**Kick-off: powered waist exoskeleton for care staff**

A regional care authority is tendering for its nursing homes. Its carers lift residents from beds, baths and wheelchairs many times a shift, and back injuries are their main cause of sick leave. We will offer a powered waist exoskeleton that helps the wearer to straighten the trunk during a lift. We plan on 250 a year.

What it has to do:

- Assist each hip with 7.7 N m continuously and 15 N m at peak, and follow a quick step at 300 deg/s.
- Start to help when the wearer begins to lift, with both hands on the resident.
- Let the thigh move from 25° behind the trunk to 115° in front, and let the wearer step sideways.
- Leave the wearer free to walk and stand up when the power is off.
- Run for 3 hours on a charge. The wearer's colleague swaps the battery without tools.

Who wears it: staff of 40 to 80 kg, with waists of 700 to 1,050 mm, hips of 850 to 1,000 mm and thighs of 450 to 700 mm. The tender asks for one size.

Limits:

- At most 4 kg with its battery.
- At most 520 mm wide across the hips, for the gap between bed and wall.
- Splashing water to IPX4, in bathrooms of up to 40 °C.
- ISO 13482 applies. The wearer must be able to stop the assistance without help.
- Whatever lies against the clothes comes off by hand for cleaning.
- The homes have no workshop. Our fitter must be able to exchange a faulty hip drive on site in 15 minutes.

The tender is capped at 8,000 euros a unit, so the works cost has to stay below 4,000 euros, with tooling written off over three years. Processes and suppliers are open.

---

**What a lift asks of the machine**

The assistance is a torque between trunk and thighs. With the cuff 204 mm below the hip axis, 15 N m gives 15 / 0.204 = 74 N on each thigh; I design for 75 N. The belts lie 188 and 72 mm above the axis. The upper one then pulls with (30,000 + 150 × 72) / (188 − 72) = 352 N, say 360 N, and the lower back pad pushes with 360 + 150 = 510 N. A second case is a hand that forces a leg sideways with 100 N at the cuff.

**Design decisions**

1. **A rigid frame with a motor at each hip.** A soft suit with tendons behind the hips would be lighter. On an arm of about 80 mm, 30 N m takes 375 N along the back, which loads the spine we want to spare. A frame pushes square to the body instead.

2. **Flat drives, to pass the bed.** The frame leaves 355 mm between the hip discs. Cylindrical gearmotors about 100 mm long would make it 555 mm wide. A strain-wave set, size 17 and 50:1, with a flat 62 mm outrunner outside it, ends 49 mm from the pod's datum. The width is 2 × (179 + 49) = 456 mm.

3. **Torque and speed.** The motor gives 0.075 N m/A.
   - Peak: 6 A gives 0.45 N m, and 0.45 × 50 × 0.7 − 0.1 for the seal = 15.6 N m.
   - Continuous: 0.23 N m gives 8.0 N m.
   - At 300 deg/s the rotor turns at 2,500 rpm and makes 19.6 V of the pack's 22.2 V.
   - Each pod draws at most 3.5 A, so the full peak lasts to about 165 deg/s; at 300 deg/s about 9.7 N m remain.
   - Flat gear sets of this size normally take about 20 N m in repeated peaks. The supplier must confirm that against 15 N m of assistance and an estimated 21 N m at the end stops.

4. **One output bearing.** A sideways push of 100 N tilts the output with 100 × 0.204 = 20 N m. A single crossed-roller bearing, 60 × 71 × 5 mm, takes this in 5 mm of width; two spaced ball bearings would thicken the pod. Picked shims clamp each ring.

5. **No brake.** The gear can be driven backwards, so the wearer can walk with the power off, if its drag is low enough. The motor rail is then parted from the battery both ways, and its clamp at 27.1 V acts only above about 430 deg/s. The 5.6 ohm brake resistor takes 27.1² / 5.6 = 131 W when the pack refuses returned energy.

6. **End stops.** The controller allows 30° back and 130° forward. A 4 mm pin in an arc slot meets a polyurethane buffer 2° beyond each end.

7. **A free hinge for side steps.** It lies 56 mm below the hip axis and swings 10° in and 30° out. The 100 N push gives 14.8 N m, or 2.1 kN on a stop 7.2 mm from the pin. Knuckle and lever are therefore 7075-T6.

8. **Aluminium at the thigh, for cost.** Carbon laminate would be lighter, but needs lay-up tools and hand work for 500 links and 500 cuffs a year. The link is 5 mm 7075 plate, 16 mm wide. Sideways it sees 100 N × 105 mm at the knuckle's mouth, about 170 MPa. The cuff is 2.5 mm sheet, rolled to a knee and a shallow front. It is screwed on, and its bare flat would touch the thigh. A cloth flap, glued to the thigh pad, therefore covers the flat and comes off with the pad. The cloth is 1 mm thick and lies on the screws' heads and a strip of hook tape, 2.7 mm in all. Thighs up to about 540 mm then meet the pad between its ends; over 8 mm of foam only those up to 510 mm would.

9. **Two arcs behind the back.** A single upper arc would have to hold 510 N pushing 150 mm below it, less 360 N pulling 34 mm below it: 64 N m that twists a clamp round a tube. A second arc at 81 mm turns this into two plain forces. The tubes are 20 × 2 and 18 × 1.5 mm, bent from 6061-T4, bonded and cross-pinned in milled frame ends. There is no weld to distort the hip axes.

10. **One frame width.** A frame with 390 mm clear would suit larger hips. It would also move each side hinge 17.5 mm outward, and the link can lean in only 148 × sin 10° = 26 mm to reach a slim thigh. The model keeps 355 mm, which is too narrow for large hips.

11. **Belt forces bypass the plastic.** A 2 mm aluminium bracket joins both back plates to both tubes. The PC-ABS case carries itself, the electronics and the battery. Each belt hooks on itself at both ends, so one size adjusts. Hook tape holds the pads, so they come off by hand.

12. **Muscle signals start the assistance.** A tilt sensor alone can't tell a lift from a bend. Three snap electrodes on the lower back read the muscles, and an accelerometer adds the trunk's angle. If an electrode comes off, the assistance ends. In mid-lift that would take up to 30 N m from the wearer at once, so the controller fades it out over 1 s.

13. **The stop is at the hips.** A tap on a pod's button sets the assistance. Held for half a second, either button sets a hardware latch that cuts both drives.

14. **Power and wiring.** Six lithium-polymer cells of 2.5 Ah hold 55 Wh. Aged to 80%, and with a tenth left at the cut-off, they last 55 × 0.8 × 0.9 / 11 = 3.6 hours at an average of 11 W; cells of 1.5 Ah would last 2.2 hours. The thicker pack stands further out to the rear, so its bay is no larger. A 4 mm harness runs inside the upper arc to each pod. It ends in pads that meet spring pins as the pod goes on its dowels, so a pod comes off, with its leg still on it, by four M4 screws and no plug.

15. **Water and heat.** A greased lip seals the turning disc, foam seals the pod cover, silicone the back unit, and soft foam the battery contacts. Under each motor bridge a gap filler takes the heat to the housing.

**Making 250 a year**

- Milled aluminium: frame ends, pod housings, levers, knuckles, links. No tools to write off.
- Turned, then drilled: gear cases, hubs, motor plates, rotor shafts, bezels. Bearing seats that must agree are cut in one chucking.
- Cut sheet: cuffs and back plates (rolled), bracket (bent), caps and shims.
- Injection moulded: pod cover, both back halves, battery case, stop buffers. The back case's three wire and panel holes are drilled, and the battery catches milled, which saves slides and lifters.
- Rubber moulded: output seals and buttons.
- Cut or pressed: gaskets, belts of washable artificial leather, foam pads.
- Bought: motors, gear sets, bearings, angle sensors, cells, buckles, connectors, electrodes.
- Left and right pods share every piece.

**Assembly**

1. Bond both arcs into the frame ends in a jig that lines up the hip axes; ream and pin.
2. Build each pod outward from the housing: output hub with bearing, gear case, motor plate with wave generator, driver board, motor, cover. Fit the lever last, from the wearer's side.
3. Thread the harnesses, pot their pads, bolt on the pods.
4. Fit back case, bracket and caps; plug in; close the cover.
5. Add back plates, legs, finished belts, pads and battery.

**Check against the brief**

- 7.7 and 15 N m: the motors give 8.0 and 15.6 N m by calculation, the peak up to about 165 deg/s; to be tested, together with the gear set's rating.
- 300 deg/s: met at the pack's nominal 22.2 V for the speed alone; with 9.7 N m not shown, as the windings then take another 3.7 A × 0.32 ohm = 1.2 V; missed with a nearly empty pack, below 19.6 V or 3.3 V a cell. The controller ends the assistance, between lifts, at 3.6 V a cell. That leaves 21.6 − 19.6 − 1.2 = 0.8 V for the drop in pack, leads and bridge, to be measured; if they take more, the torque at that speed must fall or the cut-off rise.
- Help as the lift begins, with both hands busy: electrodes and accelerometer are there for it; to be tested on wearers.
- Stop without help: met by layout for a wearer with a free hand, with either pod's button held for half a second. With both hands on the resident it isn't met yet, and a cut in mid-lift takes away up to 30 N m at once. A stop that needs no hand, and a safe way to end the torque, must be designed.
- Thigh travel: the joints give 30° back, 130° forward and 30° out. Back and side step: met. Forward: to be tested on wearers, since the thigh pad comes close to the upper belt, most of all on a large waist.
- Free with the power off: the layout allows it, but it isn't shown. The drag of gear and seal and the rotor's inertia through 50:1 have to be worked out; drag to be tested.
- 3 hours: to be tested. The pack's 55 Wh last 3.6 hours at an average of 11 W, with ageing to 80% and a tenth left at that cut-off.
- Tool-free battery swap: met, two latches.
- Wearers of 40 to 80 kg: to be tested at both ends, since full assistance pushes a light carer's back with the same 510 N.
- Waist: the upper belt closes on about 600 to 1,200 mm; the room between the frame's arms for waists near 1,050 mm is to be tested.
- Hips: **missed above about 900 mm.** The tender's one size is missed with them. Belts and pads take 37 of the 355 mm, and the frame doesn't spring open. For 1,000 mm it must grow to 318 × 1,000 / 900 + 37 = 390 mm, and the side hinge must swing in 17°, as sin 17° = (26 + 17.5) / 148. Carers with hips of 850 and 1,000 mm must try that width first.
- Thighs: the strap closes on up to about 800 mm. Above about 540 mm the thigh meets the pad's free end first; comfort to be tested.
- 4 kg: to be weighed. My design target is 3.1 kg; with aluminium thigh parts, full-length belts and the 2.5 Ah pack I expect about 3.8 kg.
- 520 mm: met, 456 mm. The wider frame would make it 491 mm, to be confirmed once carers have tried its 390 mm.
- IPX4: to be tested.
- ISO 13482: open; its risk assessment comes first, then the tests.
- 40 °C: to be tested. The bridge is estimated at up to 116 °C, against its limit of 125 °C.
- Removable for cleaning: met for pads, belts and straps, and at the thigh cuff by the flap, which comes off with the thigh pad.
- Pod exchange in 15 minutes: to be tested.
- Cost: not costed. Parts, labour and tools, the last spread over 750 units, have to be added up against the 4,000 euros before release. Aluminium thigh parts, shared pods, few moulds and simple mould motions serve it.

Weak spots: a fall from 1 m onto a pod would bend the frame end's thin blade; its 5.5 mm must grow, or a bumper must take the blow. The back mouldings are up to 4.5 mm thick where ribs meet, and may show sink; the moulder must check this before the tools are cut. The battery stands 36 mm out of the back unit, and its latches still need a knock test. The frame still needs a proof load.

**Not yet fit for release**

The model that follows has neither the wider frame with its side hinge nor a safe stop that needs no hand, and that holds up its release.

design.py (build123d, millimetres) builds the pieces and their assembly, and ends with product, the parts list, where each made piece names the folder of its shop programs. Its other words: bodies: what moves as one, the first standing still; joins: how the copies of a body hold; joints: a tree, each at 0 in the pose drawn; stops: copies that meet at the end of a range; couples: gears, screws, belts and cables; cables: drawn only; order: each copy with the way it comes from, and how far; show: about six seconds of the product at work; stands: false if it is held, hung or bolted down; limbs: a latch, tab or flap that bends as part of its piece; yearly: how many are made in a year; spec: the ratings, loads, sizes and flows of such a product; drives: what moves each axis; tools: tool points with their payload. Part 1 of 4:

FILE: design.py
"""The wearer faces -y; left is the wearer's left, +x."""

import math

from build123d import *


# ---- Axes and stance
HIP_Z = 253  # the hip axis, which runs along x
POD_FACE = 179  # from the middle to a pod's zero, which lies in its black inner disc
LEAN = 15  # the pods' tails and the frame's legs lean back
EXTENSION, FLEXION = 30, 130  # the controller's range
SWING_IN, SWING_OUT = 10, 30  # the side hinges
HINGE_DROP, HINGE_Z = 56, 8  # the side hinge: below the hip axis, and out from the pod's zero
CUFF_DROP = 148  # from the side hinge to the middle of the cuff
LEFT, RIGHT = 1, -1
STANCE = {LEFT: (1, 1), RIGHT: (-3, -8)}  # flexion and outward swing of each thigh
RATIO = 50

# ---- Pod. Z runs outward along the hip axis from the pod's zero, Y along its tail.
POD_R, TAIL_R, TAIL = 45, 16, 78
HOUSING_Z, LEDGE_Z, HOUSING_TOP = 4, 5.5, 11.5
RING_D, RING_TOP = 85, 13  # the raised ring of the housing, in which the gear case is centred
SPIGOT_TOP, SPIGOT_TAPER = 10.9, 30  # above it the housing tapers, and so leads the cover on
GASKET_Z, GASKET_T, GASKET_SET = 5, 2, 1.3  # closed-cell foam: its seat, as cut, and as squeezed by about 40 N, which does not bend the cover
RIM_Z, COVER_WALL, COVER_PLAY = GASKET_Z + GASKET_SET, 2, 0.3
# The cover's outline at each height: z, radius of the round end, radius of the tip, distance between them
COVER_ROWS = [(RIM_Z, POD_R, TAIL_R, TAIL), (10, 44.9, 15.9, 77.8), (14, 44.75, 15.4, 76.9), (18.5, 44.4, 14.3, 73.9), (23, 43.8, 13.2, 68.8), (31, 41.3, 12.5, 55), (37, 38, 14, 40), (42, 33.3, 16, 24), (45.5, 27.8, 18, 13), (47.5, 22, 18, 5)]
COVER_ROOM = [(RIM_Z - 1, 43.1, 14.2, 78.1), (10, 42.97, 13.9, 77.75), (13.8, 42.8, 13.35, 76.7), (18.2, 42.45, 12.3, 73.7), (22.6, 41.85, 11.2, 68.4), (30.2, 39.5, 10.7, 54.4), (35.9, 36.4, 12.4, 39.2), (40.5, 32, 14.7, 23.4), (43.7, 27, 17.2, 13), (45.5, 21.5, 17.5, 5)]
COVER_FEET = [(0, -39.3, RING_TOP), (-24.5, 43, HOUSING_TOP), (24.5, 43, HOUSING_TOP)]  # where its screw bosses stand
COVER_SCREWS = [foot[:2] for foot in COVER_FEET]
FENCE_R, FENCE_T, FENCE_Z, FENCE_SPAN = 33.6, 1.2, 28, (3.5, 40)  # two ribs that keep the leads off the rotor, in degrees from the tail
LAMP_D, LAMP_T, LAMP_AT, LAMP_TILT = 12, 0.5, (0, 32.7, 43.9), 21.5  # the window of the assist lamp, and the floor of its recess
LAMP_HOLE_D, LAMP_HOLE_AT = 4, (0, 30)
COVER_BOSS_D, COVER_PILOT_D, COVER_PILOT_DEPTH, COVER_SINK_D, COVER_SINK, COVER_WASHER_T = 4.6, 1.8, 9, 5.2, 2.4, 0.3
BEARING_ID, BEARING_OD, BEARING_W = 60, 71, 5  # thin crossed-roller bearing CRBT 605
BEARING_TOP, INNER_LAND, OUTER_LAND = LEDGE_Z + BEARING_W, 63.5, 66.5  # each shoulder bears on one ring only
SHIM_T, SHIM_NIP, SHIM_PLAY = 0.3, 0.03, 0.2  # each ring is clamped through a shim, picked from 0.2 to 0.45 in steps of 0.025 so that it stands SHIM_NIP proud of its pocket
COLLAR_TOP, CASE_FOOT = LEDGE_Z - SHIM_T + SHIM_NIP, BEARING_TOP + SHIM_T - SHIM_NIP  # the faces of lever and gear case that press the shims
SEAL_GROOVE_D, SEAL_Z = 71.4, 2  # the output seal lies round the lever's collar
SEAL_BODY, SEAL_LIP_D, SEAL_LIP_T, SEAL_SET = (1.2, 1.6), 70.6, 0.8, 0.3  # the body's width and height; its lip is drawn SEAL_SET into the housing
CASE_BOLT_R, CASE_BOLTS, BLIND_Z = 39, 5, 5.8  # their holes are blind, since they lie outside the output seal
STOP_R, STOP_D, STOP_SLOT_W, STOP_DEPTH, STOP_RUN_OUT = 39, 4, 5.6, 3.8, 2  # the pin runs so many degrees past the controller's range before it meets a buffer
BUFFER_L, BUFFER_W, BUFFER_T = 18, 4.6, 3.5  # 64 Shore D: it takes the rotor's 1.7 J at full speed in 8 degrees, with 530 N on the pin and 21 N m on the gear
STOP_ANGLE = (FLEXION - EXTENSION) / 2 - LEAN  # from the tail to the stop pin: one hole for each side
FRAME_SCREWS = [(side * x, y) for side in (-1, 1) for x, y in ((16, 51), (7.5, 83))]  # the upper two stand by the frame end's head, so that the housing bridges its blade
FRAME_DOWELS = [(-16, 58), (16, 58)]
HARNESS_AT, HARNESS_WINDOW = (0, 65), (16, 10, 3.5)  # a pod plugs itself in as it goes on its dowels: spring pins under its board meet pads that stand on the frame end
PIN_GRID, PIN_BODY, PIN_D, PAD_BLOCK, PAD_TOP = (2.54, 2.54, 4, 2), (10.2, 5.1, 2.8), 1.1, (14, 8, 3), 10

LEVER_R, LEVER_BACK, LEVER_TOP, LEVER_POCKET_D, LEVER_FLOOR = 44, -1.5, 3.5, 44, 0
APRON = (14, 7.5 - HINGE_DROP)  # the disc runs out as wide as the knuckle, so that the tongue has no neck
ACCESS_D, ACCESS_ANGLE = 5.5, 45  # at 60 degrees of flexion one of two holes in the disc lies over the cover's lower screw
LEVER_BOLT_R, LEVER_BOLTS, LEVER_PILOT_D = 26.5, 6, BEARING_ID + 0.04
TONGUE_W, TONGUE_T, TONGUE_ROOT, NECK_R = 13, 16, 48, 3.5
HUB_TOP, HUB_BORE, HUB_FLOOR, HUB_BOSS_D, HUB_BOSS_Z, HUB_RIM_TOP = 11.5, 46, 9.2, 28, 2, 13

# Strain-wave set of the flat cup type, size 17
FLEX_Z, FLEX_BOSS_D, FLEX_BOSS_T, FLEX_D, FLEX_BOLT_R, FLEX_BOLTS = 8.5, 27.2, 2, 43.5, 9.75, 8  # the screws' heads reach 26.5, and stay on the boss
SPLINE_Z, SPLINE_TOP, SPLINE_D, SPLINE_BOLT_R, SPLINE_BOLTS = 16, 21, 60, 27, 8
CASE_FLANGE_D, CASE_FLANGE_TOP, CASE_D, CASE_TOP, CASE_OPENING_D, CASE_NOTCH_D = 84, 15, 64, 23.5, 46, 6  # the wave generator goes in last, through the opening
PILOT_PLAY, PILOT_EDGE = 0.01, 0.2  # the spigots that centre the gear
SENSOR_BORE, SENSOR_Z, SENSOR_PEG, SENSOR_ANGLE = 48, 14, (3, 2.5), 72  # the hub turns the angle sensor's wiper by a peg
SENSOR_LUG, SENSOR_NOTCH_W, SENSOR_NOTCH_TOP, SENSOR_LEAD_R = (4, 35), 4.1, 16.3, 33.5  # its track is held by a lug, so wide and so far out, from which the lead rises
SHAFT_D, BALL_OD, BALL_W, BALL_Z, BALL_LAND = 8, 16, 5, 21.5, 10.4  # two bearings 688, one on each side of a shoulder
SHOULDER_D, SHOULDER_T = 13.8, 1
BALL_LEVELS = (BALL_Z, BALL_Z + BALL_W + SHOULDER_T)
BALL_TOP = BALL_LEVELS[1] + BALL_W
MOUNT_TOP, POST_D, STATOR_SEAT_D, STATOR_Z = 25, 20, 28, 27.5  # the motor plate
SHAFT_END, SHAFT_FLAT, SHAFT_FLAT_TOP, SHAFT_FLANGE_D, SHAFT_FLANGE_Z, SHAFT_TOP = 16.3, 3.3, 21, 19, 33, 35.5
SHAFT_PILOT, ROTOR_BOLT_R, ROTOR_BOLTS, ROTOR_HUB_T = (6, 1.2), 7, 3, 1.5
STATOR_D, STATOR_T, STATOR_BOLT_R, STATOR_BOLTS, WINDINGS, ROTOR_D = 54, 6, 12.2, 3, (29, 47, 2), 62  # WINDINGS: bore, outside, and how far they stand out of the core

DRIVER_Z, DRIVER_T, DRIVER_BORE, DRIVER_D, DRIVER_TONGUE = 17.5, 1, 66, 83.6, [(20, 30), (20, 55), (9, 79)]
DRIVER_SCREWS = [(x * 38.3 * math.cos(math.radians(18)), -38.3 * math.sin(math.radians(18))) for x in (-1, 1)]
DRIVER_POST = (0, 75)
BRIDGE_AT, FILLER_AT, FILLER, FILLER_NOTCH_D = (-4.5, 43), (-4.5, 45), (14, 14, 3), 7  # the motor's bridge, and the gap filler that takes its heat to housing and gear case
MOTOR_PLUG_AT, SENSOR_PLUG_AT, BUTTON_PLUG_AT = (0, 66), (15, 45), (-15, 45)
KEY_Z, KEY_T, KEY_D, KEY_BOLT_R, KEY_BOLTS = 41, 1, 44, 16.75, 3  # the button's board
KEY_TONGUE, KEY_LEAD_AT = (14, 30), (0, 24)  # its plug and lead lie on the side away from the rotor
BEZEL_D, BEZEL_BODY_D, BEZEL_BORE, BEZEL_SEAT, BEZEL_TOP, BEZEL_REBATE = 41, 38.4, 25, 46.5, 49, (29, 0.8)
BUTTON_TOP, BUTTON_WALL, KEY_TRAVEL_Z = 48.5, 1.5, 44.15  # the crown lies below the bezel, so that a rail or a forearm passes over it

# ---- Thigh. X points outward from the side hinge, Z up.
KNUCKLE = (14, 28, 50)  # thick, wide, long
KNUCKLE_NOSE, KNUCKLE_EDGE, FORK_W = 16, 3, 15.2
HINGE_PIN_D, HINGE_PIN_EDGE = 5.98, 0.6  # 6 f7, as the bushes ask
FORK_FLOOR, FORK_RIDGE, FORK_SLOPE = 6.8, 7, 30  # the fork's floor is a flat ridge between two slopes, which are the hinge's stops
BUSH_BORE, BUSH_D, BUSH_L, BUSH_FLANGE = 6.02, 8, 7, (12, 1)  # flanged wrapped bush ISO 3547, as fitted in H7
BUSH_BEND_R, BUSH_CHAMFER = 0.8, 1  # the bend under its flange, and the chamfer that clears it and leads the bush in
LINK_T, LINK_W, LINK_TOP, LINK_EDGE = 5, 16, 24, 2
LINK_PLAY = (0.2, 0.05)  # in the knuckle's pocket: across the plate, which the screws take up, and fore and aft, where its edges carry the torque
LINK_SCREWS, KNUCKLE_SCREW_DEPTH = [(-4, -28.5), (4, -28.5)], 10.5
PADDLE, PADDLE_H, STRAP_SLOT = (-15, 25), 56, (11, 17, 43)  # its front and rear edge; the slot's edges and height
# The cuff is a J: a flat on the link, a knee, and a shallow front. A thigh of 450 to 540 that lies against the flat meets the pad between its ends. Angles count from the flat
CUFF_T, CUFF_H, CUFF_FLAT, CUFF_CORNER = 2.5, 56, (9, -36), 6
CUFF_KNEE_R, CUFF_KNEE, CUFF_R, CUFF_WRAP = 50, 58, 120, 96
CUFF_SCREWS = [(-3, z) for z in (-18, 0, 18)]
CUFF_CENTRE = tuple(Vector(-LINK_T / 2 - CUFF_KNEE_R, CUFF_FLAT[1]) + Vector(CUFF_KNEE_R - CUFF_R, 0).rotate(Axis.Z, -CUFF_KNEE))[:2]
THIGH_PAD_T, THIGH_PAD_H, THIGH_PAD_SPAN, THIGH_PAD_CORNER = 8, 94, (52, 99), 8  # it covers the cuff's end
THIGH_PAD_RISE = {LEFT: -1.8, RIGHT: 6}  # each pad is set on its hook tape to suit the wearer
HOOK_T, HOOK_H, HOOK_FROM = 1.5, 44, 72
PAD_HOOK_SPAN = (59, 94)  # the hook tape under the pad
# A cloth flap covers the cuff's flat. It is glued to the pad's face over FLAP_LAP degrees. FLAP_HOOK: where its hook tape lies along the flat, and its thickness, which lifts the cloth over the screws' heads
FLAP_T, FLAP_H, FLAP_LAP, FLAP_END, FLAP_HOOK = 1, 72, 8, 11, (1, 8, 1.7)
STRAP_T, STRAP_W, STRAP_RIBS, STRAP_SPAN, STRAP_TURN_R = 2, 40, 4, (76, 98), 16
# The strap's spare 350 lies behind the thigh, folded once; let out, it closes on a thigh of 800. Degrees round its rear bow, from the link's side
STRAP_BOW, STRAP_BOW_R, STRAP_SPARE, STRAP_HOOKS, STRAP_HOOK_L = (-68.5, 2), 68.5, (45, 165, 55), (142, 76), 45
TAB_T, TAB_H, TAB_WRAP, TAB_CORNER, TAB_SEAM = 1.5, 38, 20, 3, (7, 9.5)  # TAB_SEAM: the stitched box, in from the ends and from the edges

# ---- Frame, measured from the middle of the hip axis
# A frame end is a blade as thin as the lever's disc, and its sockets lie above and behind the pod's tail: the frame leaves the pelvis the same 355 as the discs
TUBE_D, TUBE_WALL, TUBE_BEND_R = 20, 2, 60
LEG_FOOT, LEG_SLANT, LEG_KNEE = (0, 104, 9), 15, 62  # the upper arc's end in the pod, from which it slants in toward the waist
BACK_Y, UPPER_X, UPPER_Z = 141, 84, 222
BRACE_D, BRACE_WALL, BRACE_BEND_R, BRACE_AT = 18, 1.5, 45, (81, 10.5)  # the lower arc leaves the frame ends square to the pods' tails, at this y and z in the pod
BRACE_KNEE, LOWER_X, LOWER_Z = 84, 104, 81
HARNESS_D, HARNESS_HOLE_D, GROMMET_BORE = 4, 12, 9.4
SOCKET_D, SOCKET_FROM, SOCKET_TO = 24, -6, 30  # the round collar, along the tube from its end
BRACE_SOCKET, BOND, END_PLAY, CROSS_PIN_D = (24, 46), 0.15, 1, 4  # each tube is bonded in, clear of its socket's floor; only the cross pin sets its depth
LEG_PIN_AT, BRACE_PIN_AT = SOCKET_TO / 2, sum(BRACE_SOCKET) / 2
HEAD_W, HEAD_TO, HEAD_GUSSET, HEAD_EDGE, HEAD_PLAY = 25, 112, 16, 8, 0.8  # the head reaches round the pod's tail
BLADE_W, BLADE_SPAN, BLADE_CORNER, BLADE_EDGE = 45, (45, 66), 4, 1.5
GROOVE_W, GROOVE_Z, WAY_D, WAY_Z, WAY_TO = 5, -0.3, 6, 2.5, 91  # the harness is potted in a groove of the blade, and goes on through a hole into the tube
LOOP_AT, LOOP_W, LOOP_T, LOOP_FOOT = 5, 6, 1.5, [(97, -24.2), (70, -22.8)]  # LOOP_FOOT: where it lies on the belt, as y and z in the pod

# ---- Back unit. Z points to the rear from the plane of the two tubes, Y is the height over the hip axis
UNIT_W, UNIT_Y, UNIT_CORNER, UNIT_WALL = 90, (45, 258), 30, 2
CASE_DEPTH, CASE_EDGE, LID_DEPTH, LID_EDGE = 28.5, 8, 28, 8
SADDLE_X, RIB_T, RIB_DRAFT = 30, 1.8, 0.6
ROOT_R, SEAT_LEAN = UNIT_WALL / 2, 4  # the inside corners of both halves; the tubes' seats open toward the seam, so that the mould shuts at this angle or more
UNIT_SCREWS = [(x, tube + y) for x in (-SADDLE_X, SADDLE_X) for tube in (LOWER_Z, UPPER_Z) for y in (-17, 17)]
LINER_T, LINER_SET, LINER_L, SEAT_FLOAT = 1, 0.85, 20, 1  # rubber between tubes and seats, as cut and as squeezed; the lower seat is so much longer each way
UNIT_BOSS_D, UNIT_COLLAR_D, UNIT_CLAMP, UNIT_SINK_D = 8.6, 6.4, 4, 6
UNIT_GASKET_T, UNIT_GASKET_SET = 2, 1.6
BATTERY, BATTERY_Y, BAY_Z, BATTERY_CORNER, BATTERY_WALL, BATTERY_PLAY = (62, 98, 52.5), 151, 8, 8, 2.5, 0.4
BATTERY_EDGE, BATTERY_LID_T, BATTERY_REBATE, BATTERY_RIBS = 5, 2, 1, (7, 12, 1.5, 3)  # the ribs under its roof: count, pitch, thickness, height
BATTERY_LEAD_IN, BAY_LEAD_IN, BATTERY_KEY, BATTERY_KEY_X = 1, 1.5, (3, 1.5, 15), 10  # turned round, the pack stands on its key, 8 short of the blades
CHANNEL_CORNER, CHANNEL_BLEND = 0.8, 1.5  # of the bay's channels for the latches and the key
BAY_SEAL_T, BAY_SEAL_SET, BAY_SEAL_W = 5, 3.6, 3  # soft foam under the battery, about 20 N: it keeps water off the blades, and the barbs against their catches
BATTERY_Z, OVER_TRAVEL = BAY_Z + BAY_SEAL_SET, 1  # the pack can go so much deeper than it latches
LATCH_W, LATCH_T, LATCH_TIP, LATCH_GAP, LATCH_L, LATCH_FOOT = 14, 1.3, 1.05, 3.5, 24, 2.5
LATCH_BARB, LATCH_BARB_Z, BARB_W, CATCH_D, CATCH_H = 1.6, 14.4, 6, 10, 5  # a barb catches by 1; squeezed to the case it comes back 1.4
CELLS, CONTACT_Y, CONTACT_Z, CONTACT, CONTACT_EARS, BLADES, BLADE_L = (55, 90, 43.5), 118, 1, (20, 8), 14.5, [-6, -2, 2, 6], 8
MAIN, MAIN_Y, MAIN_Z, MAIN_T = (76, 94), 151, -22, 1.6
MAIN_SCREWS = [(x, y) for x in (-33, 33) for y in (-40, 40)]
MAIN_PLUGS = {"right": (10.5, 40), "left": (-10.5, 40), "battery": (0, -12), "switch": (10, 19), "electrodes": (-18, -17), "brake": (30, -6)}
SWITCH_AT, JACK_AT = (170, -10), (134, -10)
# A bent bracket takes the belts' forces from both back plates straight to the tubes, so that the plastic case carries only itself and the battery
BRACKET_T, BRACKET_W, BRACKET_Y, BRACKET_BEND_R, BRACKET_RAIL, BRACKET_EAR, BRACKET_CORNER = 2, 95, (50, 244), 2, 12, 44, 5  # BRACKET_W: between its flanges
BRACKET_WINDOWS = [(131, (74, 58, 8)), (188, (38, 26, 8)), (244, (74, 60, 8))]  # height of the middle, and size; the radio's aerial lies behind the first
CAP_R, CAP_SCREW, SLEEVE_T, SLEEVE_X = 17, (15, -14), 1, (46, 53)  # four caps close its seats round a wear strip on each tube
CLINCH = (5.4, 0.9, 7.9, 2)  # a self-clinching nut M4: shank and body, across and long
RESISTOR_Y, RESISTOR, RESISTOR_FOOT, RESISTOR_HOLES, RESISTOR_LUGS = 70, (27.3, 14, 14.6), (9, 28, 2), (18.3, 19.8), (49, 2)  # the usual 25 W aluminium housing; the bracket cools it
RESISTOR_NUT = (4.5, 16)  # across flats and long: slim enough to turn beside the housing, and tall enough for a socket above it
BRAKE_HOLE_AT, BRAKE_HOLE_D, BRAKE_WIRE_D = (18, -16), 6, 1.6  # its wires pass the lower bulkhead; the same hole in the end wall drains the resistor's room

# ---- Belts. A path is a start, a heading and steps: a length, or (radius, turn). Both rings start at the middle of the back.
PLATE_Y, PLATE_T, PLATE_H, PLATE_CORNER = 107, 3, 64, 8
PLATE_STEPS, PLATE_BAR, PLATE_SLOT = [35, (60, -30), 22], 10, (6.5, 51, 2)  # a belt goes through the slot and round the bar at each end
PLATE_SCREWS = [(x, z) for x in (-30, 30) for z in (-14, 14)]
BELT_W, BELT_T, BELT_CORNER, FOLD_X, BAR = 50, 1.5, 3, 29.5, (8, 3)  # BAR: a buckle's
TAPE_W, LOOP_TAPE_T, HOOK_TAPE_T, JOG = 46, 1, 2, 20  # behind each bar a belt closes on itself, at the angle JOG
UPPER_BELT_Z, LOWER_BELT_Z = 188, 72
UPPER_STEPS = [*PLATE_STEPS[:2], 36, (80, -60), 8, (88, -90)]
LOWER_STEPS = [*PLATE_STEPS[:2], 57, (80, -60), 2.5, (58, -80), 46, (60, -10)]
# Each belt is hooked on itself at both ends, anywhere along its loop tape. The tail at the buckle pulls it tight; the spare length at the back plate sets its size.
# Inside the pads the upper ring closes on 600 to 1200 and the lower on 600 to 1100, of which the frame's width takes a pelvis up to about 900.
# 60 of hook hold 270 N, where a fold puts 90 N on them at full assistance
TAILS = {"upper": {LEFT: (161, [16]), RIGHT: (161, [16])}, "lower": {LEFT: (240, [10, (40, 12), 14]), RIGHT: (278, [54])}}  # how far back it lies on the ring, and how it stands off from there
TAIL_HOOK_FROM, SPARE_TO, SPARE_HOOK_L = {"upper": 150, "lower": 65}, 292, 60  # from the buckle's bar; round the ring
KEEPERS, KEEPER_T, KEEPER_FOOT, KEEPER_SLOPE = {"upper": (272, 310), "lower": (210, 234)}, 1, 6, 70  # the sleeves by which the pads ride on the belts
STITCH = (3, 0.6, 0.3)  # in from the edge, width, depth
PAD_T, PAD_CORNER, BINDING = 9, 34, 8.5
PAD_TAPE_T, PAD_TAPE_W, PAD_TAPES, BACK_TAPE = 1.5, 30, {"upper": (150, 285), "lower": (140, 270)}, (130, 18)  # hook tape between pad and belt, and on the back plates
# A pad's rows: distance round the ring, lower edge and upper edge from the belt's middle
BELLY_PAD = [(122, -32, 33), (240, -32, 33), (320, -48, 45), (366, -48, 45)]
PELVIS_PAD = [(108, -40, 44), (180, -58, 54), (240, -60, 38), (298, -60, 28)]
BACK_PAD_H = 76
BUCKLE_H, BUCKLE_T = 56, 10
ELECTRODE_D, ELECTRODE_Z, ELECTRODE_X = 30, 130, [-36, 0, 36]

# ---- Keyed connectors: the series, the socket's width, thickness and depth, and how far the plug stands out of it
CONNECTORS = {
    "Harness": ("Molex CLIK-Mate 2.0, surface-mount, 7-way, 6 A on two ways a pole", 18.1, 7, 7, 2.8), "Motor": ("Molex Pico-Lock 1.5, 12-way, 6 A on two ways a phase", 21.8, 2, 6.2, 2), "Sensor": ("JST SH, 3-way", 5, 2.9, 4.3, 2),
    "Button": ("JST SH, 4-way", 6, 2.9, 4.3, 2), "Key": ("Molex Pico-EZmate, 4-way", 6.6, 4.5, 1.3, 0.8),
    "Battery": ("JST VH, 2-way, 10 A", 7.9, 8.5, 9.4, 4), "Brake": ("JST VH, 3-way, 10 A", 11.8, 8.5, 9.4, 4), "Switch": ("JST PH, 2-way", 5.9, 4.5, 6, 2), "Amplifier": ("JST PH, 3-way", 7.9, 4.5, 6, 2)}

LEAD_IN, DRAFT = 0.4, 1
PRESS, SLIP = 0.02, 0.05  # reamed holes for dowels: under size, and over size
CLEARANCE = {2: 2.4, 2.2: 2.6, 2.5: 2.9, 3: 3.4, 4: 4.5}
PITCH = {2: 0.4, 2.5: 0.45, 3: 0.5, 4: 0.7}
INSERT_HOLE = 4.05  # for heat-set inserts M3, whose knurl, 0.5 larger, is drawn as melted in
BASE = (Align.CENTER, Align.CENTER, Align.MIN)


# ---- Shared geometry
def polar(radius, count, start=90):
    return [(radius * math.cos(a), radius * math.sin(a)) for a in (math.radians(start + 360 * k / count) for k in range(count))]


CASE_SCREWS = polar(CASE_BOLT_R, CASE_BOLTS)
STOP_HOLES = {side: polar(STOP_R, 1, 90 - side * STOP_ANGLE)[0] for side in (LEFT, RIGHT)}
LEVER_SCREWS, LEVER_DOWEL = polar(LEVER_BOLT_R, LEVER_BOLTS, 0), (0, -LEVER_BOLT_R)
ACCESS_HOLES = [polar(-COVER_SCREWS[0][1], 1, 270 + side * ACCESS_ANGLE)[0] for side in (LEFT, RIGHT)]
FLEX_SCREWS, SPLINE_HOLES = polar(FLEX_BOLT_R, FLEX_BOLTS), polar(SPLINE_BOLT_R, SPLINE_BOLTS)
SPLINE_SCREWS, MOUNT_SCREWS, STATOR_SCREWS = SPLINE_HOLES[::2], SPLINE_HOLES[1::2], polar(STATOR_BOLT_R, STATOR_BOLTS)  # every other screw goes through the motor plate too
SENSOR_LEAD_AT = polar(SENSOR_LEAD_R, 1, SENSOR_ANGLE)[0]
ROTOR_SCREWS, KEY_SCREWS = polar(ROTOR_BOLT_R, ROTOR_BOLTS), polar(KEY_BOLT_R, KEY_BOLTS, 270)


def at(points, z):
    return [(x, y, z) for x, y in points]


def half_section(points):
    """The section of a round piece, from (radius, z) corners."""
    with BuildSketch(Plane.XZ) as section:
        Polygon(*points, align=None)
    return section.sketch


def ring_section(bore, outside, low, high):
    return half_section([(bore / 2, low), (outside / 2, low), (outside / 2, high), (bore / 2, high)])


def drafted(d, height, draft=DRAFT):
    """A boss or core pin that starts at the diameter d on z = 0, and grows by its draft up or down to that height."""
    with BuildPart() as pin:
        revolve(half_section([(0, 0), (d / 2, 0), (d / 2 + abs(height) * math.tan(math.radians(draft)), height), (0, height)]), Axis.Z)
    return pin.part


def teardrop(radius, tip, length):
    """Two circles and their common tangents."""
    sin = (radius - tip) / length
    cos = math.sqrt(1 - sin * sin)
    with BuildSketch() as outline:
        with BuildLine():
            ThreePointArc((-radius * cos, radius * sin), (0, -radius), (radius * cos, radius * sin))
            Line((radius * cos, radius * sin), (tip * cos, length + tip * sin))
            ThreePointArc((tip * cos, length + tip * sin), (0, length + tip), (-tip * cos, length + tip * sin))
            Line((-tip * cos, length + tip * sin), (-radius * cos, radius * sin))
        make_face()
    return outline.sketch


def pod_outline():
    return teardrop(POD_R, TAIL_R, TAIL)


def spigot_outline(more=0):  # the cover fits over it
    inset = COVER_WALL + COVER_PLAY - more
    return teardrop(POD_R - inset, TAIL_R - inset, TAIL - 0.6)


def window(centre, size):
    with BuildSketch() as opening:
        RectangleRounded(*size)
    return Pos(centre) * opening.sketch


def spans(path):
    """Where each step of a path begins and ends."""
    out, s = [], 0
    for step in path[2]:
        length = step[0] * math.radians(abs(step[1])) if isinstance(step, tuple) else step
        out.append((s, s + length))
        s += length
    return out


def pose(path, s):
    """Place and heading at the distance s along a path, which runs straight on past its ends."""
    place, heading = Vector(*path[0]), path[1]
    for step, (a, b) in zip(path[2], spans(path)):
        run = max(min(s, b) - a, 0)
        turn = step[1] * run / (b - a) if isinstance(step, tuple) else 0
        chord = 2 * step[0] * math.sin(math.radians(abs(turn) / 2)) if turn else run
        place += Vector(chord, 0).rotate(Axis.Z, heading + turn / 2)
        heading += turn
    beyond = min(s, 0) + max(s - spans(path)[-1][1], 0)
    return place + Vector(beyond, 0).rotate(Axis.Z, heading), heading


def spot(path, s, aside=0, z=0):
    """A point beside a path; aside is to the left, which is away from the wearer."""
    place, heading = pose(path, s)
    return place + Vector(0, aside, z).rotate(Axis.Z, heading)


def stretch(path, first, last, aside=0):
    """The part of a path between two distances, moved aside."""
    steps = []
    for step, (a, b) in zip(path[2], spans(path)):
        run = min(last, b) - max(first, a)
        if run > 1e-6:
            steps.append((step[0] - math.copysign(1, step[1]) * aside, step[1] * run / (b - a)) if isinstance(step, tuple) else run)
    return tuple(spot(path, first, aside))[:2], pose(path, first)[1], steps


def length_of(path):
    return spans(path)[-1][1]


def backward(path):
    place, heading = pose(path, length_of(path))
    return tuple(place)[:2], heading + 180, [(step[0], -step[1]) if isinstance(step, tuple) else step for step in path[2][::-1]]


def mirrored(path):
    (x, y), heading, steps = path
    return (-x, y), 180 - heading, [(step[0], -step[1]) if isinstance(step, tuple) else step for step in steps]


def ribbon(path, left, right):
    """The plan of a strip that follows a path between two offsets."""
    with BuildSketch() as plan:
        with BuildLine():
            for aside in (left, right):
                for step, (a, b) in zip(path[2], spans(path)):
                    if isinstance(step, tuple):
                        ThreePointArc(*(spot(path, s, aside) for s in (a, (a + b) / 2, b)))
                    else:
                        Line(spot(path, a, aside), spot(path, b, aside))
            for s in (0, length_of(path)):
                Line(spot(path, s, left), spot(path, s, right))
        make_face()
    return plan.sketch


def end_corners(part, path, ends):
    """The edges through a strip's thickness at the corners of its ends."""
    top = part.bounding_box().max.Z
    return [part.edges().sort_by_distance(spot(path, s, 0, z))[0] for s in ends for z in (top, -top)]


def across(path, s, aside=0, z=0):
    """A place on a strip, with Z pointing away from the wearer."""
    return Plane(spot(path, s, aside, z), x_dir=(0, 0, 1), z_dir=spot(path, s, 1) - spot(path, s)).location


# ---- Pod: fixed side
def make_pod_housing():
    with BuildPart() as housing:
        with BuildSketch(Plane.XY.offset(HOUSING_Z)):
            add(pod_outline())
        extrude(amount=GASKET_Z - HOUSING_Z)
        with BuildSketch(Plane.XY.offset(GASKET_Z)):
            add(spigot_outline())
        extrude(amount=SPIGOT_TOP - GASKET_Z)
        extrude(housing.faces().sort_by(Axis.Z)[-1], amount=RING_TOP - SPIGOT_TOP, taper=SPIGOT_TAPER)
        revolve(ring_section(RING_D, 3 * TAIL, HOUSING_TOP, RING_TOP), Axis.Z, mode=Mode.SUBTRACT)
        seat = BEARING_OD / 2  # H7 seat of the output bearing and of the gear case
        revolve(half_section([(0, HOUSING_Z), (OUTER_LAND / 2, HOUSING_Z), (OUTER_LAND / 2, LEDGE_Z), (seat, LEDGE_Z), (seat, RING_TOP - PILOT_EDGE), (seat + PILOT_EDGE, RING_TOP), (0, RING_TOP)]), Axis.Z, mode=Mode.SUBTRACT)
        blind = RING_TOP - BLIND_Z
        for points, d, depth in ((CASE_SCREWS, 3, blind), (DRIVER_SCREWS + [DRIVER_POST], 2.5, blind), (FRAME_SCREWS, 4, None), (FRAME_DOWELS, 3 - PRESS, None), (STOP_HOLES.values(), STOP_D - PRESS, None)):
            with Locations(*at(points, RING_TOP)):
                Hole(d / 2, depth)
        with Locations(Plane.XY.offset(HOUSING_Z).rotated((180, 0, 0)).location), Locations(*[(x, -y) for x, y in COVER_SCREWS]):
            CounterBoreHole(CLEARANCE[2.2] / 2, COVER_SINK_D / 2, COVER_SINK)
        extrude(window(HARNESS_AT, HARNESS_WINDOW), amount=HOUSING_TOP, mode=Mode.SUBTRACT)
    return housing.part


def spigot(d, end, shoulder):
    """The corners of a centring spigot, from its chamfered end to its shoulder."""
    r = (d - PILOT_PLAY) / 2
    return [(r - PILOT_EDGE, end), (r, end + PILOT_EDGE), (r, shoulder)]


GEAR_CASE_OUTSIDE = [(CASE_D / 2 - 0.4, CASE_TOP), (CASE_D / 2, CASE_TOP - 0.4), (CASE_D / 2, CASE_FLANGE_TOP), (CASE_FLANGE_D / 2, CASE_FLANGE_TOP)]
GEAR_CASE_SPIGOT = [*spigot(BEARING_OD, CASE_FOOT, RING_TOP), (CASE_FLANGE_D / 2, RING_TOP)]
GEAR_CASE_INSIDE = [(OUTER_LAND / 2, CASE_FOOT), (OUTER_LAND / 2, HUB_TOP + 0.7), (SPLINE_D / 2 + 0.3, HUB_TOP + 0.7), (SPLINE_D / 2, HUB_TOP + 1), (SPLINE_D / 2, SPLINE_TOP), (CASE_OPENING_D / 2, SPLINE_TOP), (CASE_OPENING_D / 2, CASE_TOP)]


def sensor_lug(wide, reach):
    """A strip from the axis toward the angle sensor's lead."""
    with BuildSketch() as lug:
        Rectangle(reach, wide, rotation=SENSOR_ANGLE, align=(Align.MIN, Align.CENTER))
    return lug.sketch


def make_gear_case():  # holds the circular spline, centres the motor plate, and clamps the output bearing
    with BuildPart() as case:
        revolve(half_section(GEAR_CASE_OUTSIDE + GEAR_CASE_SPIGOT[::-1] + GEAR_CASE_INSIDE), Axis.Z)
        for points, d, top in ((CASE_SCREWS, CLEARANCE[3], CASE_FLANGE_TOP), (DRIVER_SCREWS, CLEARANCE[2.5], CASE_FLANGE_TOP), (STOP_HOLES.values(), STOP_D + SLIP, CASE_FLANGE_TOP), (MOUNT_SCREWS, CLEARANCE[3], CASE_TOP)):
            with Locations(*at(points, top)):
                Hole(d / 2)
        with Locations(*at(SPLINE_SCREWS, CASE_TOP)):
            CounterSinkHole(CLEARANCE[3] / 2, 1.12 * 3, CASE_TOP - SPLINE_TOP, 90)
        with BuildSketch(), Locations((0, COVER_SCREWS[0][1] - CASE_NOTCH_D / 2)):  # room for the cover's boss
            SlotCenterToCenter(CASE_NOTCH_D, CASE_NOTCH_D, rotation=90)
        extrude(amount=CASE_TOP, mode=Mode.SUBTRACT)
        extrude(sensor_lug(SENSOR_NOTCH_W, CASE_FLANGE_D), amount=SENSOR_NOTCH_TOP, mode=Mode.SUBTRACT)  # open below and outward, so that the case comes down over the lug and its lead
    return case.part


MOUNT_GEAR_SIDE = [*spigot(CASE_OPENING_D, BALL_Z, CASE_TOP), (CASE_D / 2, CASE_TOP), (CASE_D / 2, MOUNT_TOP)]
MOUNT_MOTOR_SIDE = [(STATOR_SEAT_D / 2, MOUNT_TOP), (STATOR_SEAT_D / 2, STATOR_Z), (POST_D / 2 - 0.01, STATOR_Z), (POST_D / 2 - 0.01, BALL_TOP - 0.3), (POST_D / 2 - 0.31, BALL_TOP)]
MOUNT_INSIDE = [(BALL_OD / 2 + 0.3, BALL_Z), (BALL_OD / 2, BALL_Z + 0.3), (BALL_OD / 2, BALL_Z + BALL_W), (SHOULDER_D / 2, BALL_Z + BALL_W), (SHOULDER_D / 2, BALL_LEVELS[1]),
                (BALL_OD / 2, BALL_LEVELS[1]), (BALL_OD / 2, BALL_TOP - 0.3), (BALL_OD / 2 + 0.3, BALL_TOP)]


def make_motor_plate():  # carries the rotor's bearings and the stator, and shuts the gear case
    with BuildPart() as plate:
        revolve(half_section(MOUNT_GEAR_SIDE + MOUNT_MOTOR_SIDE + MOUNT_INSIDE[::-1]), Axis.Z)
        for points, d in ((MOUNT_SCREWS, CLEARANCE[3]), (STATOR_SCREWS, 2)):
            with Locations(*at(points, STATOR_Z)):
                Hole(d / 2)
    return plate.part


def dome(rows):
    with BuildPart() as body:
        loft([Pos(0, 0, z) * teardrop(radius, tip, length) for z, radius, tip, length in rows])
    return body.part


def cover_room():
    """The inside of the pod cover, less its bosses, its fence and the collar round the button."""
    first, last = FENCE_SPAN
    flare = FENCE_T / 2 + (BEZEL_TOP - FENCE_Z) * math.tan(math.radians(RIB_DRAFT))
    with BuildPart() as room:
        add(dome(COVER_ROOM))
        for foot in COVER_FEET:
            with Locations(foot):
                add(drafted(COVER_BOSS_D, BEZEL_TOP - foot[2]), mode=Mode.SUBTRACT)
        with Locations((0, 0, KEY_Z + KEY_T)):
            Cone(BEZEL_D / 2 + 0.3, BEZEL_D / 2 + 0.5, BEZEL_TOP - KEY_Z, align=BASE, mode=Mode.SUBTRACT)
        for middle in (90 - (first + last) / 2, 90 + (first + last) / 2):
            arc = Edge.make_circle(FENCE_R, start_angle=middle - (last - first) / 2, end_angle=middle + (last - first) / 2)
            for z, wide in ((FENCE_Z, FENCE_T), (BEZEL_TOP, 2 * flare)):
                with BuildSketch(Plane.XY.offset(z)):
                    SlotArc(arc, wide)
            loft(mode=Mode.SUBTRACT)
    return room.part


def cover_pins():
    with BuildPart() as pins:
        with Locations(*[(x, y, z - 1) for x, y, z in COVER_FEET]):
            add(drafted(COVER_PILOT_D + 0.1, COVER_PILOT_DEPTH + 1, -0.6))
    return pins.part


LAMP = Pos(LAMP_AT) * Rot(-LAMP_TILT, 0, 0)


def cover_windows():
    """What the cover is open to from the outside: the bezel's seat, and the lamp's recess with its hole."""
    body, flange = BEZEL_BODY_D / 2 + 0.1, BEZEL_D / 2 + 0.1
    with BuildPart() as windows:
        revolve(half_section([(0, KEY_Z + KEY_T), (body, KEY_Z + KEY_T), (body + 0.1, BEZEL_SEAT), (flange, BEZEL_SEAT), (flange + 0.1, BEZEL_TOP), (0, BEZEL_TOP)]), Axis.Z)
        with Locations(LAMP):
            add(drafted(LAMP_D + 0.2, 2, LAMP_TILT + 3))
        with BuildPart():
            with Locations((*LAMP_HOLE_AT, KEY_Z)):
                add(drafted(LAMP_HOLE_D, BEZEL_TOP - KEY_Z))
            add(dome(COVER_ROOM), mode=Mode.SUBTRACT)
    return windows.part


def make_pod_cover():
    with BuildPart() as cover:
        add(dome(COVER_ROWS))
        for cut in (cover_room(), cover_pins(), cover_windows()):
            add(cut, mode=Mode.SUBTRACT)
    return cover.part


def make_lamp_window():
    with BuildPart() as pane:
        Cylinder(LAMP_D / 2, LAMP_T, align=BASE)
    return pane.part


def make_pod_gasket():
    with BuildPart() as gasket:
        with BuildSketch():
            add(pod_outline())
            add(spigot_outline(0.1), mode=Mode.SUBTRACT)
        extrude(amount=GASKET_T)
    return gasket.part


BEZEL_OUTSIDE = [(BEZEL_BODY_D / 2 - 0.3, KEY_Z + KEY_T), (BEZEL_BODY_D / 2, KEY_Z + KEY_T + 0.3), (BEZEL_BODY_D / 2, BEZEL_SEAT), (BEZEL_D / 2, BEZEL_SEAT), (BEZEL_D / 2, BEZEL_TOP - 0.6), (BEZEL_D / 2 - 0.6, BEZEL_TOP)]
BEZEL_DISH = [(BEZEL_REBATE[0] / 2, BEZEL_TOP), (BEZEL_BORE / 2, BEZEL_TOP - 2)]
BEZEL_INSIDE = [(BEZEL_REBATE[0] / 2, KEY_Z + KEY_T), (BEZEL_REBATE[0] / 2, KEY_Z + KEY_T + BEZEL_REBATE[1]), (BEZEL_BORE / 2, KEY_Z + KEY_T + BEZEL_REBATE[1])]
BEZEL_TAP_DEPTH = 4.8


def make_button_bezel():
    with BuildPart() as bezel:
        revolve(half_section(BEZEL_OUTSIDE + BEZEL_DISH + BEZEL_INSIDE[::-1]), Axis.Z)
        with Locations(*at(KEY_SCREWS, KEY_Z + KEY_T)):
            Cylinder(1, BEZEL_TAP_DEPTH, align=BASE, mode=Mode.SUBTRACT)
    return bezel.part


BUTTON_R, BUTTON_FOOT = BEZEL_BORE / 2 - 0.2, KEY_Z + KEY_T
BUTTON_HOLLOW = [(BUTTON_R - BUTTON_WALL, BUTTON_FOOT), (BUTTON_R - BUTTON_WALL - 0.2, BUTTON_TOP - 3.4), (3, BUTTON_TOP - 2.2), (2, KEY_TRAVEL_Z), (0, KEY_TRAVEL_Z)]  # with the stem that presses the switch


def button_body():
    flange = BEZEL_REBATE[0] / 2 - 0.5
    with BuildSketch(Plane.XZ) as section:
        with BuildLine():
            Polyline((0, BUTTON_TOP), (0, BUTTON_FOOT), (flange, BUTTON_FOOT), (flange, BUTTON_FOOT + 1), (BUTTON_R, BUTTON_FOOT + 1), (BUTTON_R - 0.2, BUTTON_TOP - 2))
            TangentArc((0, BUTTON_TOP), (BUTTON_R - 0.2, BUTTON_TOP - 2), tangent=(1, 0))
        make_face()
    return section.sketch


def make_button():
    with BuildPart() as button:
        revolve(button_body(), Axis.Z)
        revolve(half_section(BUTTON_HOLLOW + [(0, BUTTON_FOOT)]), Axis.Z, mode=Mode.SUBTRACT)
    return button.part


def driver_outline():
    with BuildSketch() as outline:
        Circle(DRIVER_D / 2)
        Polygon(*DRIVER_TONGUE, *[(-x, y) for x, y in DRIVER_TONGUE[::-1]], align=None)
        fillet(outline.vertices(), 2)
        Circle(DRIVER_BORE / 2, mode=Mode.SUBTRACT)
        with Locations((0, COVER_SCREWS[0][1] - CASE_NOTCH_D / 2)):
            SlotCenterToCenter(CASE_NOTCH_D, CASE_NOTCH_D, rotation=90, mode=Mode.SUBTRACT)
        with Locations(SENSOR_LEAD_AT):  # the angle sensor's lead comes up here
            Circle(1.8, mode=Mode.SUBTRACT)
    return outline.sketch


def make_driver_board():  # a ring round the gear case
    with BuildPart() as board:
        extrude(driver_outline(), amount=DRIVER_T)
        with Locations(*DRIVER_SCREWS, DRIVER_POST):
            Hole(2.7 / 2)
    return board.part


def make_thermal_pad():  # dispensed under the bridge, clear of the case screw; it cures with the board in place, and so does not bend it
    with BuildPart() as pad:
        with BuildSketch(Plane.XY.offset(HOUSING_TOP)):
            add(window(FILLER_AT, FILLER))
            with Locations(CASE_SCREWS[0]):
                Circle(FILLER_NOTCH_D / 2, mode=Mode.SUBTRACT)
        extrude(amount=DRIVER_Z - HOUSING_TOP)
        for d, top in ((RING_D, RING_TOP), (CASE_FLANGE_D, CASE_FLANGE_TOP)):
            Cylinder(d / 2, top, align=BASE, mode=Mode.SUBTRACT)
    return pad.part


def make_button_board():
    with BuildPart() as board:
        with BuildSketch() as outline:
            Circle(KEY_D / 2)
            Rectangle(*KEY_TONGUE, align=(Align.CENTER, Align.MIN))
            fillet([v for v in outline.vertices() if v.Y > 0], 1.5)
        extrude(amount=KEY_T)
        with Locations(*KEY_SCREWS):
            Hole(2.2 / 2)
    return board.part


# ---- Pod: turning side
HUB_OUTSIDE = [(HUB_BOSS_D / 2, HUB_BOSS_Z), (HUB_BOSS_D / 2, LEVER_TOP), (BEARING_ID / 2 - 0.5, LEVER_TOP), (BEARING_ID / 2, LEVER_TOP + 0.5), (BEARING_ID / 2, BEARING_TOP), (INNER_LAND / 2, BEARING_TOP), (INNER_LAND / 2, HUB_TOP)]
HUB_RIM = [(SENSOR_BORE / 2 - 0.32, HUB_RIM_TOP), (SENSOR_BORE / 2 - 0.02, HUB_RIM_TOP - 0.3), (SENSOR_BORE / 2 - 0.02, HUB_TOP)]  # it centres the angle sensor's wiper
HUB_INSIDE = [(HUB_BORE / 2, HUB_RIM_TOP), (HUB_BORE / 2, HUB_FLOOR), (FLEX_BOSS_D / 2 + 0.2, HUB_FLOOR), (FLEX_BOSS_D / 2, HUB_FLOOR - 0.2), (FLEX_BOSS_D / 2, FLEX_Z), (6, FLEX_Z), (6, HUB_BOSS_Z)]


def make_output_hub():
    with BuildPart() as hub:
        revolve(half_section(HUB_OUTSIDE + HUB_RIM[::-1] + HUB_INSIDE), Axis.Z)
        for points, d in ((LEVER_SCREWS, 3), ([LEVER_DOWEL], 3 + SLIP), (FLEX_SCREWS, 4)):
            with Locations(*at(points, HUB_TOP)):
                Hole(d / 2)
    return hub.part


def stop_face(swing, out):
    """A point on the face of the tongue that a slope of the fork's floor meets at that swing, so far out from the pin, as (y, z) in the pod."""
    slope = math.radians(FORK_SLOPE)
    reach, tilt = FORK_FLOOR * math.cos(slope) - FORK_RIDGE / 2 * math.sin(slope), math.copysign(slope, swing) - math.radians(swing)
    return -HINGE_DROP - (reach + out * math.sin(tilt)) / math.cos(tilt), HINGE_Z + out


# The heel that stops the swing inward, the nose that clears the fork's ridge, and the shoulder that stops the swing outward, 7.2 from the pin
TONGUE_END = [stop_face(-SWING_IN, LEVER_BACK - HINGE_Z), stop_face(-SWING_IN, -3.6), (-HINGE_DROP - 6.4, HINGE_Z), (-HINGE_DROP - 5.5, HINGE_Z + 3.3), stop_face(SWING_OUT, 5.2), stop_face(SWING_OUT, TONGUE_T - HINGE_Z)]
TONGUE_TIP, TONGUE_FILLET = TONGUE_END[0][0], 3


def lever_outline():
    corner = Vector(APRON)
    tangent = (corner.normalized() * LEVER_R).rotate(Axis.Z, math.degrees(math.acos(LEVER_R / corner.length)))
    with BuildSketch() as outline:
        with BuildLine():
            flank = FilletPolyline(tangent, corner, (TONGUE_W / 2, corner.Y), (TONGUE_W / 2, TONGUE_TIP), radius=NECK_R)
            mirror(flank, Plane.YZ)
            ThreePointArc(tangent, (0, LEVER_R), (-tangent.X, tangent.Y))
            Line((-TONGUE_W / 2, TONGUE_TIP), (TONGUE_W / 2, TONGUE_TIP))
        make_face()
    return outline.sketch


STOP_FREE = (FLEXION + EXTENSION) / 2 + STOP_RUN_OUT + math.degrees(math.asin(STOP_D / 2 / STOP_R))  # from the middle of the slot to a buffer's face

BUFFER_SWEEP = math.degrees((BUFFER_L - STOP_SLOT_W / 2) / STOP_R)  # and on to the middle of its round foot
BUFFER_PLACES = [Rot(0, 0, 90 + STOP_FREE) * Pos(0, 0, LEVER_TOP - STOP_DEPTH), Rot(0, 0, 90 - STOP_FREE) * Pos(0, 0, LEVER_TOP - STOP_DEPTH + BUFFER_T) * Rot(180, 0, 0)]


def stop_slot():  # the stop pin runs in it, between the two buffers
    half = STOP_FREE + BUFFER_SWEEP
    with BuildSketch(Plane.XY.offset(LEVER_TOP - STOP_DEPTH)) as slot:
        SlotArc(Edge.make_circle(STOP_R, start_angle=90 - half, end_angle=90 + half), STOP_SLOT_W)
    return slot.sketch


def make_stop_buffer():  # its foot is bonded in the slot's end; its shank has room to swell
    shank = ((STOP_R, 0), 90, [(STOP_R, BUFFER_SWEEP)])
    with BuildPart() as buffer:
        with BuildSketch():
            add(ribbon(shank, BUFFER_W / 2, -BUFFER_W / 2))
            with Locations(spot(shank, length_of(shank))):
                Circle(STOP_SLOT_W / 2 - 0.05)
        extrude(amount=BUFFER_T)
    return buffer.part


def make_inner_shim():
    return make_ring(BEARING_ID + SHIM_PLAY, INNER_LAND, 0, SHIM_T)


def make_outer_shim():
    return make_ring(OUTER_LAND + SHIM_PLAY, BEARING_OD - SHIM_PLAY, 0, SHIM_T)


def make_output_lever():
    with BuildPart() as lever:
        extrude(Pos(0, 0, LEVER_BACK) * lever_outline(), amount=LEVER_TOP - LEVER_BACK, dir=(0, 0, 1))
        with Locations((0, -TONGUE_ROOT)):
            Box(TONGUE_W, -TONGUE_TIP - TONGUE_ROOT, TONGUE_T, align=(Align.CENTER, Align.MAX, Align.MIN))
        with BuildSketch(Plane.YZ) as end:  # the two stop faces of the side hinge
            Polygon(*TONGUE_END, (-2 * HINGE_DROP, TONGUE_T), (-2 * HINGE_DROP, LEVER_BACK), align=None)
            fillet([end.vertices().sort_by_distance(TONGUE_END[k])[0] for k in (1, -2)], TONGUE_FILLET)
        extrude(amount=TONGUE_W, both=True, mode=Mode.SUBTRACT)
        with Locations(*[Location((side * TONGUE_W / 2, -HINGE_DROP, HINGE_Z), (0, side * 90, 0)) for side in (LEFT, RIGHT)]):
            CounterSinkHole(BUSH_D / 2, BUSH_D / 2 + BUSH_CHAMFER, TONGUE_W, 90)
        revolve(ring_section(LEVER_PILOT_D, INNER_LAND, LEVER_TOP, COLLAR_TOP), Axis.Z)  # the collar centres on the hub and clamps the bearing's inner ring
        revolve(ring_section(0, LEVER_POCKET_D, LEVER_FLOOR, LEVER_TOP), Axis.Z, mode=Mode.SUBTRACT)
        revolve(ring_section(INNER_LAND, SEAL_GROOVE_D, SEAL_Z, LEVER_TOP), Axis.Z, mode=Mode.SUBTRACT)
        extrude(stop_slot(), amount=STOP_DEPTH, mode=Mode.SUBTRACT)
        with Locations(Location((0, 0, LEVER_BACK), (0, 180, 0))):
            with Locations(*LEVER_SCREWS):
                CounterSinkHole(CLEARANCE[3] / 2, 1.12 * 3, counter_sink_angle=90)
            for points, d in (([LEVER_DOWEL], 3 - PRESS), (ACCESS_HOLES, ACCESS_D)):  # the dowel is tight here, and so shuts its hole
                with Locations(*points):
                    Hole(d / 2)
    return lever.part


def seal_section():
    bore, (wide, high), lip, top = INNER_LAND / 2 + 0.05, SEAL_BODY, SEAL_LIP_D / 2, HOUSING_Z + SEAL_SET
    return [(bore, SEAL_Z), (bore + wide + 0.9, SEAL_Z), (lip, top - SEAL_LIP_T), (lip, top), (lip - 0.3, top), (bore + wide + 0.3, SEAL_Z + SEAL_LIP_T), (bore + wide, SEAL_Z + SEAL_LIP_T), (bore + wide - 0.2, SEAL_Z + high), (bore, SEAL_Z + high)]


def make_output_seal():  # a V-ring of 60 Shore A, bonded in the lever's groove and filled with grease: its lip presses with about 10 N and drags 0.1 N m
    with BuildPart() as seal:
        revolve(half_section(seal_section()), Axis.Z)
    return seal.part


SHAFT_OUTSIDE = [(SHAFT_D / 2 - 0.3, SHAFT_END), (SHAFT_D / 2, SHAFT_END + 0.3), (SHAFT_D / 2, BALL_TOP), (BALL_LAND / 2, BALL_TOP), (BALL_LAND / 2, SHAFT_FLANGE_Z), (SHAFT_FLANGE_D / 2, SHAFT_FLANGE_Z), (SHAFT_FLANGE_D / 2, SHAFT_TOP)]
SHAFT_SPIGOT = [(SHAFT_PILOT[0] / 2 - 0.3, SHAFT_TOP + SHAFT_PILOT[1]), (SHAFT_PILOT[0] / 2, SHAFT_TOP + SHAFT_PILOT[1] - 0.3), (SHAFT_PILOT[0] / 2, SHAFT_TOP)]
SHAFT_TAP_DEPTH = 9


def make_rotor_shaft():
    with BuildPart() as shaft:
        revolve(half_section([(1.5, SHAFT_END), *SHAFT_OUTSIDE, *SHAFT_SPIGOT[::-1], (0, SHAFT_TOP + SHAFT_PILOT[1]), (0, SHAFT_END + SHAFT_TAP_DEPTH), (1.5, SHAFT_END + SHAFT_TAP_DEPTH)]), Axis.Z)
        with Locations((SHAFT_FLAT, 0, SHAFT_FLAT_TOP)):  # the flat that drives the wave generator
            Box(SHAFT_D, SHAFT_D, SHAFT_FLAT_TOP - SHAFT_END, align=(Align.MIN, Align.CENTER, Align.MAX), mode=Mode.SUBTRACT)
        with Locations(*at(ROTOR_SCREWS, SHAFT_TOP)):
            Hole(2.5 / 2)
    return shaft.part


# ---- Pod: bought units
def make_ring(bore, outside, low, high):
    with BuildPart() as ring:
        revolve(ring_section(bore, outside, low, high), Axis.Z)
    return ring.part


def make_circular_spline():
    with BuildPart() as spline:
        revolve(ring_section(FLEX_D + 0.2, SPLINE_D, SPLINE_Z, SPLINE_TOP), Axis.Z)
        with Locations(*SPLINE_HOLES):
            Cylinder(3 / 2, SPLINE_TOP, align=BASE, mode=Mode.SUBTRACT)
    return spline.part


def make_flexspline():
    boss, cup, top = FLEX_BOSS_D / 2, FLEX_D / 2, FLEX_Z + FLEX_BOSS_T
    floor, wall = top - 0.3, 0.5  # the boss stands above the diaphragm on both sides
    with BuildPart() as cup_spline:
        revolve(half_section([(5.5, FLEX_Z), (boss, FLEX_Z), (boss, floor - wall), (cup, floor - wall), (cup, SPLINE_TOP), (cup - wall, SPLINE_TOP), (cup - wall, floor), (boss, floor), (boss, top), (5.5, top)]), Axis.Z)
        with Locations(*at(FLEX_SCREWS, top)):
            Hole(CLEARANCE[4] / 2)
    return cup_spline.part


def make_wave_generator():
    rim = FLEX_D / 2 - 0.6
    with BuildPart() as generator:
        revolve(half_section([(0, SPLINE_Z), (rim, SPLINE_Z), (rim, SPLINE_TOP), (rim - 5, SPLINE_TOP), (rim - 5, SPLINE_TOP - 1.8), (BALL_LAND / 2, SPLINE_TOP - 1.8), (BALL_LAND / 2, BALL_Z), (0, BALL_Z)]), Axis.Z)
        with BuildSketch(Plane.XY.offset(SPLINE_Z)):
            Circle(SHAFT_D / 2 + 0.01)
            split(bisect_by=Plane.YZ.offset(SHAFT_FLAT + 0.02), keep=Keep.BOTTOM)
        extrude(amount=BALL_Z - SPLINE_Z, mode=Mode.SUBTRACT)
        with Locations((0, 0, SHAFT_FLAT_TOP - 0.5)):
            Cylinder(SHAFT_D / 2 + 0.01, BALL_W, align=BASE, mode=Mode.SUBTRACT)
    return generator.part


def make_sensor_track():
    with BuildPart() as track:
        with BuildSketch(Plane.XY.offset(SENSOR_Z)):
            Circle(SPLINE_D / 2 - 0.1)
            add(sensor_lug(*SENSOR_LUG))
            Circle(SENSOR_BORE / 2, mode=Mode.SUBTRACT)
        extrude(amount=SPLINE_Z - SENSOR_Z)
    return track.part


def make_sensor_wiper():  # the peg sets the middle of the track's 340 degrees on the middle of the hip's 160
    with BuildPart() as wiper:
        revolve(ring_section(SENSOR_BORE, SPLINE_D - 2, HUB_TOP, SENSOR_Z - 0.1), Axis.Z)
        with Locations((*LEVER_DOWEL, HUB_TOP)):
            Cylinder(SENSOR_PEG[0] / 2, SENSOR_PEG[1], align=(Align.CENTER, Align.CENTER, Align.MAX))
    return wiper.part


def make_stator():
    bore, outside, proud = WINDINGS
    with BuildPart() as stator:
        revolve(ring_section(POST_D + 0.02, STATOR_D, STATOR_Z, STATOR_Z + STATOR_T), Axis.Z)
        revolve(ring_section(bore, outside, STATOR_Z - proud, STATOR_Z + STATOR_T + proud), Axis.Z)
        with Locations(*at(STATOR_SCREWS, STATOR_Z + STATOR_T)):
            Hole(CLEARANCE[2] / 2)
    return stator.part


def make_rotor():
    outside, inside, hub, dish = ROTOR_D / 2, STATOR_D / 2 + 0.5, SHAFT_TOP + ROTOR_HUB_T, 0.5
    with BuildPart() as rotor:
        revolve(half_section([(SHAFT_PILOT[0] / 2, SHAFT_TOP), (SHAFT_FLANGE_D / 2, SHAFT_TOP), (11, SHAFT_TOP + dish), (inside, SHAFT_TOP + dish), (inside, STATOR_Z), (outside, STATOR_Z),
                              (outside, hub - 1), (outside - 1.5, hub + dish), (11, hub + dish), (10, hub), (SHAFT_PILOT[0] / 2, hub)]), Axis.Z)
        with Locations(*at(ROTOR_SCREWS, hub)):
            Hole(CLEARANCE[2.5] / 2)
    return rotor.part


def make_spring_contacts():  # at their working height; free, the pins stand 0.7 further out, and each presses with 0.6 N
    with BuildPart() as contacts:
        with Locations((0, 0, DRIVER_Z)):
            Box(*PIN_BODY, align=(Align.CENTER, Align.CENTER, Align.MAX))
        with Locations((0, 0, PAD_TOP)), GridLocations(*PIN_GRID):
            Cylinder(PIN_D / 2, DRIVER_Z - PAD_TOP, align=BASE)
    return contacts.part


def make_contact_pads():  # the end of a harness
    with BuildPart() as pads:
        extrude(window((0, 0, GROOVE_Z), PAD_BLOCK), amount=PAD_TOP - 0.2 - GROOVE_Z)
        chamfer(pads.faces().sort_by(Axis.Z)[-1].edges(), LEAD_IN)
        with Locations((0, 0, PAD_TOP)), GridLocations(*PIN_GRID):
            Cylinder(0.9, 1, align=(Align.CENTER, Align.CENTER, Align.MAX))
    return pads.part
